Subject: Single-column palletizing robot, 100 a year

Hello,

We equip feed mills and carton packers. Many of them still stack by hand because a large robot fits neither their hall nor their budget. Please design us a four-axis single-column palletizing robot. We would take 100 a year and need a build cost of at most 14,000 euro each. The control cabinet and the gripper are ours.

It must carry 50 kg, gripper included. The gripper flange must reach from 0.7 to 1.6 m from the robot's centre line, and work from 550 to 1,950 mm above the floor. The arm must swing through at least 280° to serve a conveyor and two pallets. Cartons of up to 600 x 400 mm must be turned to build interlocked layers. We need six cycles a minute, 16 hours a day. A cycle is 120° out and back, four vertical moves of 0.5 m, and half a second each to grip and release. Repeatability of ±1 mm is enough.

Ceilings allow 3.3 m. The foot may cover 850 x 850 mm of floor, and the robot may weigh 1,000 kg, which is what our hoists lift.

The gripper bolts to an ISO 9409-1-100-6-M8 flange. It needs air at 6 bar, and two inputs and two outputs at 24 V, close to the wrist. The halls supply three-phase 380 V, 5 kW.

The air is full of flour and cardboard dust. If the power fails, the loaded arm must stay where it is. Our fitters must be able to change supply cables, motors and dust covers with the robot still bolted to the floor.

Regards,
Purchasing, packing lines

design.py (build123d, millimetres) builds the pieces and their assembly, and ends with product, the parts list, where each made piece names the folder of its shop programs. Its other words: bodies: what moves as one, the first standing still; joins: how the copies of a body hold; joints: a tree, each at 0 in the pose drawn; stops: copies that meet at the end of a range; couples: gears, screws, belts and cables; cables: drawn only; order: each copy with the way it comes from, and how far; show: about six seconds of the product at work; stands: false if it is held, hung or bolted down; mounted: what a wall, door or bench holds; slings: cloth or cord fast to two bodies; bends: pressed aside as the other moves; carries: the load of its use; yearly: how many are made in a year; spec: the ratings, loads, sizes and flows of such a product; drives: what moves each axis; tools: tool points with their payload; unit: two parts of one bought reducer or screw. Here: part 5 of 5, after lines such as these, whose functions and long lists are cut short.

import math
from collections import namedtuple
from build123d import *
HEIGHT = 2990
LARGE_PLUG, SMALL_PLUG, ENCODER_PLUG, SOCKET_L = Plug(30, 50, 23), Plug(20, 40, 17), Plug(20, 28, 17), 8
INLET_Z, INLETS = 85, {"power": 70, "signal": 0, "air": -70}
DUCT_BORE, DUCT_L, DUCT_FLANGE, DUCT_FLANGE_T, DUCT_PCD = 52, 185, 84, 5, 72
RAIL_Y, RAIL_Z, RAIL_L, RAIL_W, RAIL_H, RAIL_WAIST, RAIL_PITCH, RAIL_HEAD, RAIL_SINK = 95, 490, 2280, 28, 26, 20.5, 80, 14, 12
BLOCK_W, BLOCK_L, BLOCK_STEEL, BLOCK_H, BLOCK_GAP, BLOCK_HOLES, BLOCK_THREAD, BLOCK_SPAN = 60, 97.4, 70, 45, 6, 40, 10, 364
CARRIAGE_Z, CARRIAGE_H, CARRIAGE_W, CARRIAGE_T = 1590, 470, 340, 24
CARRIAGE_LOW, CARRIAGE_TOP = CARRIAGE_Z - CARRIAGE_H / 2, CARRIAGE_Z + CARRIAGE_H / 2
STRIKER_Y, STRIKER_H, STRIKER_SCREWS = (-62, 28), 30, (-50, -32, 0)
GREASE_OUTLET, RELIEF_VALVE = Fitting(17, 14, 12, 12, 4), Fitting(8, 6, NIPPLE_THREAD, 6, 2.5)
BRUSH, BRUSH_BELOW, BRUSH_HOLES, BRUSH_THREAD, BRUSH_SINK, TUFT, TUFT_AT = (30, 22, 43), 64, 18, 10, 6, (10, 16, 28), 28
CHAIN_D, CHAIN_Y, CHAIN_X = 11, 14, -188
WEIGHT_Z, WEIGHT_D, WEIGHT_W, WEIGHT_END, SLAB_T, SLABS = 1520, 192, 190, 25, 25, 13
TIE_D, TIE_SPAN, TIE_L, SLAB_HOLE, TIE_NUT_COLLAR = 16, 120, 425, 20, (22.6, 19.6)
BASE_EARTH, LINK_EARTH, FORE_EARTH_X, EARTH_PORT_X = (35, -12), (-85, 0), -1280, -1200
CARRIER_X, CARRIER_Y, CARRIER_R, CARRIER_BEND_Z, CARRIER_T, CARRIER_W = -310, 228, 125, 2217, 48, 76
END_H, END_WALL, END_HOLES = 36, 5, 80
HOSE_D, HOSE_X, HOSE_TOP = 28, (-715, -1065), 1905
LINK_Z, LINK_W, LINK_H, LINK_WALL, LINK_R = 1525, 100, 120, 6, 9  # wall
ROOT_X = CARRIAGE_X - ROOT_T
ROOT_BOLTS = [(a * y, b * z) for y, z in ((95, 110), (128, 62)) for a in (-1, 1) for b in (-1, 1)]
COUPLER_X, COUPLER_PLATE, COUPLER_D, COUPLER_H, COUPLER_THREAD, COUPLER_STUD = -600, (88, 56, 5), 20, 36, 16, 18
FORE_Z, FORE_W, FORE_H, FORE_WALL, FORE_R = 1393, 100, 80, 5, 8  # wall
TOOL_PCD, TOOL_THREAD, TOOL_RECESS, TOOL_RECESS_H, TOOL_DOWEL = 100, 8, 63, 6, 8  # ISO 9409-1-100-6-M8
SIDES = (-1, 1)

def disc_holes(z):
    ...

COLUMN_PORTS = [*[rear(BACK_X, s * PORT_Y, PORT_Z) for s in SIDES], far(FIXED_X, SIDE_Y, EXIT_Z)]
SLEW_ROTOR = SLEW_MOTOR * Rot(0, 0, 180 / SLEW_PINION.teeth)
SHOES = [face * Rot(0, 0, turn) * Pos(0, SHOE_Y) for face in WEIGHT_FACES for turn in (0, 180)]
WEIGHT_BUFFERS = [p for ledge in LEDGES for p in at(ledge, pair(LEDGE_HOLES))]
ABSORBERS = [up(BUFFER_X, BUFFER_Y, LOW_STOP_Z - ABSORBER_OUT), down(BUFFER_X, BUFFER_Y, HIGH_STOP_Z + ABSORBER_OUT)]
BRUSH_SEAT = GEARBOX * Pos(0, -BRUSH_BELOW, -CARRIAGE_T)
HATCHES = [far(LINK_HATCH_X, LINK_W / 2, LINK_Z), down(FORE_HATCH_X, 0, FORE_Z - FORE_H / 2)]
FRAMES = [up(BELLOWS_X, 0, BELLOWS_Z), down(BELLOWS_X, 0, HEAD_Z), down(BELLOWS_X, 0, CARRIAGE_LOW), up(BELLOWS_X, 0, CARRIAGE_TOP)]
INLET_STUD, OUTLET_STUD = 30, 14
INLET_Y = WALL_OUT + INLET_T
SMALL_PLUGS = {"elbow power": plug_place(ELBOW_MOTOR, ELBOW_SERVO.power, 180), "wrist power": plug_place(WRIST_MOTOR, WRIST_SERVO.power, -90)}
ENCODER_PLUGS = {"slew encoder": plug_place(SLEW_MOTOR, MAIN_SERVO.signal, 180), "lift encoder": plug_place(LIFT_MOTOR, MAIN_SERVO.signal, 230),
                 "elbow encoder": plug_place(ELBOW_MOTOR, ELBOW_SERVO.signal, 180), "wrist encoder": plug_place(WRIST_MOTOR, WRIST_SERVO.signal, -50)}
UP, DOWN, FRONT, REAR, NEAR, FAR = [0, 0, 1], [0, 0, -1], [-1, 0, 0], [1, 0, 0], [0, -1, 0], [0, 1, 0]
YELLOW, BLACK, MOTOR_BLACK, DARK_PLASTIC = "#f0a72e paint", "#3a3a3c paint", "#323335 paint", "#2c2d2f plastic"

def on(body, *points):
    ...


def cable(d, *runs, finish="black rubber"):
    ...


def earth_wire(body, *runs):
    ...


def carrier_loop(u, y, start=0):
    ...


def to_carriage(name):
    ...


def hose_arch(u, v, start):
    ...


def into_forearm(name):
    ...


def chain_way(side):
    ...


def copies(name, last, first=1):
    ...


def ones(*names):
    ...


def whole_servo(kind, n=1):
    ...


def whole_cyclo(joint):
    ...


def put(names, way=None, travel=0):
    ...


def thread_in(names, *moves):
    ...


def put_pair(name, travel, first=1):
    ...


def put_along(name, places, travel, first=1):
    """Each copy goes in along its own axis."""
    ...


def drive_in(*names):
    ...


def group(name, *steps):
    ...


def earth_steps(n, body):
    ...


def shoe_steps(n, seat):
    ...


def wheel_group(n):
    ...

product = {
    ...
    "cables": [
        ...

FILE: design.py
        earth_wire("base", on("base", ((INLETS["power"], INLET_Y - INLET_STUD, INLET_Z + 13), NEAR), ((BASE_EARTH[0] + 18, INLET_Y - INLET_STUD - 18, INLET_Z + 19), FRONT),
                              ((BASE_EARTH[0], INLET_Y - INLET_STUD, INLET_Z + 22), FAR))),
        earth_wire("carriage", to_carriage("link earth"), on("carriage", ((ROOT_X - 20, CARRIAGE_W / 2 - 10, LINK_Z), NEAR))),
        earth_wire("forearm", into_forearm("forearm earth"), on("forearm", ((EARTH_PORT_X, FORE_W / 2 - 10, FORE_Z), FAR), ((EARTH_PORT_X, FORE_W / 2, FORE_Z), FAR),
                                                                ((EARTH_PORT_X - 15, FORE_W / 2 + 15, FORE_Z), FRONT))),
        # grease line from the lubricator to the pinion's brush
        cable(GREASE_OUTLET.bore, on("carriage", ((CHAIN_X, CHAIN_Y, CARRIAGE_LOW + STRIKER_H + GREASE_OUTLET.h), UP), ((BRUSH_SEAT * Pos(0, -BRUSH[1] / 2, -TUFT_AT)).position, UP)), finish="white plastic"),
        # two leaf chains LL0644, pitch 9.525, 18 kN each, oiled by hand behind the upper bellows; as round cords
        *[cable(CHAIN_D, chain_way(side), finish="blackened steel") for side in SIDES],
        # the enclosed cable carrier, as its two side bands and its middle
        *[cable(CARRIER_T, carrier_loop(0, CARRIER_Y + k * (CARRIER_W - CARRIER_T) / 2, END_H / 2), finish=DARK_PLASTIC) for k in (-1, 0, 1)],
        # the hose over the elbow
        cable(HOSE_D, hose_arch(0, 0, 3), finish=DARK_PLASTIC),
    ],
    "order": [
        put("Floor plate-1"), put([*copies("Pedestal wall", 3), "Inlet wall-1"], UP, 50), put(copies("Corner plate", 4), UP, 150),
        put("Pedestal top-1", UP, 50), put(ones("Seat ring", "Stop post"), UP, 50), *put_pair("Slew buffer", 40),
        group("inlet", put("Inlet plate-1"), *earth_steps(1, "base"), put(ones("Power socket", "Signal socket", "Air inlet"), FAR, 60)), put("@inlet", FAR, 180), *drive_in("Inlet screw"),
        put(whole_cyclo("Slew") + ones("Slew lower seal", "Slew input seal"), UP, 130), *drive_in("Slew case screw"),
        group("centre gear", put("Centre gear-1"), put("Centre gear O-ring-1", DOWN, 20)),
        put("@centre gear", UP, 40), *drive_in("Centre gear screw"), put(ones("Cable tube seal", "Lower O-ring"), UP, 80),
        group("gear housing", put("Gear housing-1"), put("Diamond pin-4", DOWN, 30)), put("@gear housing", UP, 80),
        put(ones("Dowel", "Diamond pin", "Upper O-ring"), UP, 30), put("Grease nipple-1", FAR, 40), put("Relief valve-1", FRONT, 40),
        put("Slew lug-1", NEAR, 80), *drive_in("Lug screw"), put("Turntable-1", UP, 40), *drive_in("Turntable screw"),
        group("cable tube", put("Cable tube-1"), put("Cable tube O-ring-1", DOWN, DUCT_L)), put("@cable tube", UP, 200), *drive_in("Cable tube screw"),
        put(["Cable clamp-1", "Flange O-ring-1", "Dowel-2", "Diamond pin-2"], UP, 40),
        # like the base, each weldment is stress relieved, machined and painted before anything is fitted to it
        group("column weldment", put("Column tube-1"), put(ones("Rail pad", "Rack pad"), FRONT, 40), put([*copies("Buffer shelf", 2), *copies("Pad filler", 4)], FRONT, 80),
              put("Lifting bar-1", NEAR, 330), put("Foot disc-1", DOWN, 40),
              group("near side", put("Side plate-1"), put("Guide bar-1", FAR, 30), put(copies("Weight ledge", 3, 2), FAR, 60)), put("@near side", REAR, 280),
              group("far side", put("Side plate-2"), put("Guide bar-2", NEAR, 30), put(["Weight ledge-1", "Weight ledge-4"], NEAR, 60)), put("@far side", REAR, 280),
              put([*copies("Foot rib", 3), *copies("Lashing boss", 3)], NEAR, 150), put([*copies("Foot rib", 6, 4), "Lashing boss-4"], FAR, 150),
              put("Junction bracket-1", REAR, 90), put("Head plate-1", UP, 30), put(copies("Wheel stand", 2), UP, 30)),
        group("column", put("@column weldment"), put(copies("Head grommet", 2), UP, 80),
              put([*copies("Rail", 2), "Rack-1", *copies("Overtravel switch", 2)], FRONT, 120), *put_pair("Chain switch", 160), *put_pair("Switch nut", 160),
              *drive_in("Rail screw", "Rack screw", "Switch screw"), *put_along("Weight buffer", WEIGHT_BUFFERS, 40), *put_along("Column grommet", COLUMN_PORTS, 300)),
        put("@column", UP, 60), *[thread_in([f"Foot screw-{k}"], [0, 0, 60], p) for k, p in enumerate(disc_holes(0), 1)],
        put(copies("Bellows guide", 2), FRONT, 120), *drive_in("Guide screw"),
        *[thread_in([f"Rail block-{k}", f"Rail block-{k + 2}"], [0, 0, RAIL_Z + RAIL_L + 55 - CARRIAGE_Z - s * BLOCK_SPAN / 2], [-120, 0, 0]) for k, s in enumerate(SIDES, 1)],
        group("slew motor", put(whole_servo("Main")), put("Motor key-1", list(Plane(SLEW_ROTOR).x_dir), 80), put("Slew pinion-1", DOWN, 60), put("End washer-1", DOWN, 20), *drive_in("Slew pinion screw")),
        *[thread_in(names, [0, 0, 310], [240, 0, 0]) for names in (["@slew motor"], copies("Slew motor screw", 4))],
        thread_in(["Large plug-1"], [SOCKET_L + 1, 0, 0], [0, 0, 160], [100, 0, 0]), thread_in(["Encoder plug-1"], [SOCKET_L + 1, 0, 0], [0, 0, 60], [100, 0, 0]),
        group("counterweight", put("Weight end plate-1"), *[put(c, UP, 30) for c in [*copies("Weight slab", SLABS), "Weight end plate-2"]],
              put(copies("Tie rod", 2), UP, TIE_L), put(copies("Tie nut", 2), DOWN, 40), put(copies("Tie nut", 4, 3), UP, 40),
              put(copies("Anchor nut", 4, 3), UP, 30), put(copies("Chain anchor", 4, 3), UP, 60)),
        # the counterweight rests on its two parking bolts until the chains are on; the steps keep it at mid-stroke
        put("@counterweight", REAR, 250), *[step for n, place in enumerate(SHOES, 1) for step in shoe_steps(n, Plane(place))], *drive_in("Shoe screw"),
        wheel_group(1), put("@wheel 1", UP, 100), put(copies("Wheel spacer", 2), UP, 80), put("Wheel axle-1", NEAR, 200), *put_pair("Circlip", 20),
        group("hanger", wheel_group(2), put("@wheel 2"), put("Wheel axle-2", NEAR, 100), put("Wheel spacer-3", FAR, 40), put("Wheel spacer-4", NEAR, 40),
              *put_pair("Wheel hanger", 40), *put_pair("Circlip", 20, 3)),
        put("@hanger", REAR, 250), *drive_in("Hanger screw"),
        group("carriage", put("Carriage plate-1"), put(["Dowel-3", "Diamond pin-3", *copies("Grease nipple", 6, 3)], FRONT, 30),
              put([*copies("Striker block", 2), *copies("Dowel", 5, 4)], REAR, 30), put(ones("Brush holder", "Brush tuft"), REAR, 50), *drive_in("Striker screw", "Brush screw"),
              put(copies("Anchor nut", 2), UP, 30), put([*copies("Chain anchor", 2), "Grease outlet-1"], UP, 60), put("Lubricator-1", DOWN, 20),
              *put_pair("Carriage cheek", 30), *drive_in("Cheek screw"), *put_along("Bellows frame", FRAMES[2:], 70, 3), *drive_in("Carriage frame screw")),
        put("@carriage", FRONT, 120), *drive_in("Block screw"),
        group("link weldment", put("Link tube-1"), put("Coupler plate-1", FAR, 110), put("Elbow hub-1", FRONT, 60), put("Root plate-1", REAR, 30), put(copies("Top rib", 2), UP, 100),
              put([*copies("Link rib", 2), "Elbow stop-1"], DOWN, 100), put(copies("Link rib", 4, 3), NEAR, 110), put(copies("Link rib", 6, 5), FAR, 110)),
        group("forearm weldment", put("Forearm tube-1"), put("Forearm post-1", UP, 100), put("Forearm hub-1", REAR, 60), put("Wrist housing-1", FRONT, 60),
              put("Forearm strap-1", DOWN, 30), *put_pair("Forearm rib", 60)),
        group("arm", put("@link weldment"),
              *[thread_in(row, [-COUPLER_STUD - 2, 0, 0], [0, 120, 0]) for row in (["Cable coupler-1", "Air coupler-1"], ["Cable coupler-2", "Cable coupler-4"], ["Cable coupler-3", "Cable coupler-5"])],
              *put_pair("Elbow buffer", 40), put("Hose gland-1", UP, 30), put("Link grommet-1", FAR, 150), thread_in(["Hub grommet-1"], [-40, 0, 0], [0, 0, 150]), *earth_steps(2, "carriage"),
              group("elbow reducer", put(whole_cyclo("Elbow")), put("Elbow O-ring-2", UP, 30)), put("@elbow reducer", DOWN, 100), *drive_in("Elbow case screw"),
              group("elbow adapter", put("Elbow adapter-1"), put(ones("Elbow input seal", "Elbow O-ring"), DOWN, 20), put(["Grease nipple-2", "Relief valve-2"], UP, 20)),
              put("@elbow adapter", UP, 100), *drive_in("Elbow adapter screw"),
              group("elbow motor", put(whole_servo("Elbow")), put("Motor key-3", REAR, 60)), put("@elbow motor", UP, 110), *drive_in("Elbow motor screw"),
              group("forearm", put("@forearm weldment"), put(["Hose gland-2", "Gripper socket-1", "Diamond pin-5", "Output O-ring-1", *copies("Forearm grommet", 2)], UP, 40),
                    *drive_in("Valve screw"), put("Earth grommet-1", FAR, 60), *earth_steps(3, "forearm"),
                    group("wrist output", put("Tool flange-1"), group("wrist seal", put("Seal retainer-1"), put(["Wrist seal-1", "Flange O-ring-2"], UP, 20)), put("@wrist seal", UP, 40),
                          put(ones("Roller bearing inner ring", "Roller bearing outer ring"), UP, 30), put("Drive hub-1", UP, 30), *drive_in("Drive hub screw"),
                          put("Flexspline-1", UP, 30), *drive_in("Flexspline screw")),
                    put("@wrist output", DOWN, 100), *drive_in("Roller bearing screw"), put("Circular spline-1", UP, 90), *drive_in("Spline screw"),
                    put("Wrist adapter-1", UP, 90), *drive_in("Wrist adapter screw"),
                    group("wrist motor", put(whole_servo("Wrist")), put("Wrist key-1", REAR, 60), put("Wave generator-1", DOWN, 40), *drive_in("Wave generator screw")),
                    put("@wrist motor", UP, 100), *drive_in("Wrist motor screw")),
              put("@forearm", DOWN, 200), *drive_in("Forearm screw"), put("Hub lid-1", DOWN, 30), *drive_in("Lid screw")),
        put("@arm", FRONT, 60), *[thread_in([f"Root screw-{k}" for k, (x, _) in enumerate(ROOT_BOLTS, 1) if s * x < 0], [-60, 0, 0], [0, s * 200, 0]) for s in SIDES],
        group("lift gearbox", put([*ones("Lift gearbox case", "Lift gearbox output", "Lift gearbox sun"), *copies("Lift gearbox bearing", 2)]), put("Pinion key-1", NEAR, 60),
              put("Lift pinion-1", REAR, 70), put("End washer-2", REAR, 20), *drive_in("Lift pinion screw")),
        group("jack", put("Jack screw-1"), put("Jack nut-1", FAR, 70), put("Mesh block-1", FAR, 70)),
        put("@lift gearbox", FRONT, 120), put("@jack", FRONT, 120), *drive_in("Mesh block screw", "Gearbox screw"), put("Lift adapter-1", FRONT, 60), *drive_in("Lift adapter screw"),
        group("lift motor", put(whole_servo("Main", 2)), put("Motor key-2", DOWN, 80)), put("@lift motor", FRONT, 80), *drive_in("Lift motor screw"),
        thread_in(["Large plug-2"], [0, 0, -SOCKET_L - 1], [0, 200, 0]), *put_along("Small plug", SMALL_PLUGS.values(), 20), *put_along("Encoder plug", list(ENCODER_PLUGS.values())[1:], 20, 2),
        put(ones("Column bracket", "Carriage bracket"), FAR, 80), *drive_in("Column bracket screw", "Carriage bracket screw"),
        put(copies("Cable grip", 2), UP, 30), put(copies("Carrier end", 2), UP, 30), *drive_in("Fixed end screw", "Moving end screw"),
        put([*copies("Standoff", 4), "Terminal block-1"], REAR, 30), put("Junction board-1", REAR, 40), *drive_in("Board screw", "Terminal screw"),
        put("Bellows tray-1", FRONT, 120), *drive_in("Tray screw"), put(copies("Bellows frame", 2), FRONT, 100), *drive_in("Column frame screw"),
        *put_along("Lift buffer", ABSORBERS, 120), *put_along("Buffer nut", ABSORBERS, 80), put(ones("Lower bellows", "Upper bellows"), FRONT, 100),
        *put_along("Hatch cover", HATCHES, 40), *drive_in("Link hatch screw", "Forearm hatch screw"),
        group("hood", put("Hood-1"), *put_pair("Hood side", 20)), put("@hood", UP, 100), *drive_in("Hood screw"),
        group("motor cover", put("Motor cover-1"), *put_pair("Motor cover side", 20)), put("@motor cover", REAR, 120), put("Rear cover-1", REAR, 80), *drive_in("Cover screw"),
    ],
    "show": [
        {"move": {"slew": -25, "lift": -650, "elbow": 55, "wrist": -30}, "seconds": 1.2},
        {"move": {"lift": 450}, "seconds": 1.5},
        {"move": {"slew": 95, "elbow": -60, "wrist": 145}, "seconds": 1.8},
        {"move": {"lift": 0}, "seconds": 0.8},
        {"move": {"lift": 300}, "seconds": 0.6},
        {"move": {"slew": 0, "lift": 0, "elbow": 0, "wrist": 0}, "seconds": 1.5},
    ],
    "stands": False,
    "mounted": ["Floor plate-1"],
    "spec": {"grams": 850000, "size": [None, None, HEIGHT], "volts": 380, "watts": 5000, "mates": [["Tool flange-1", f"PCD {TOOL_PCD}"]]},
}
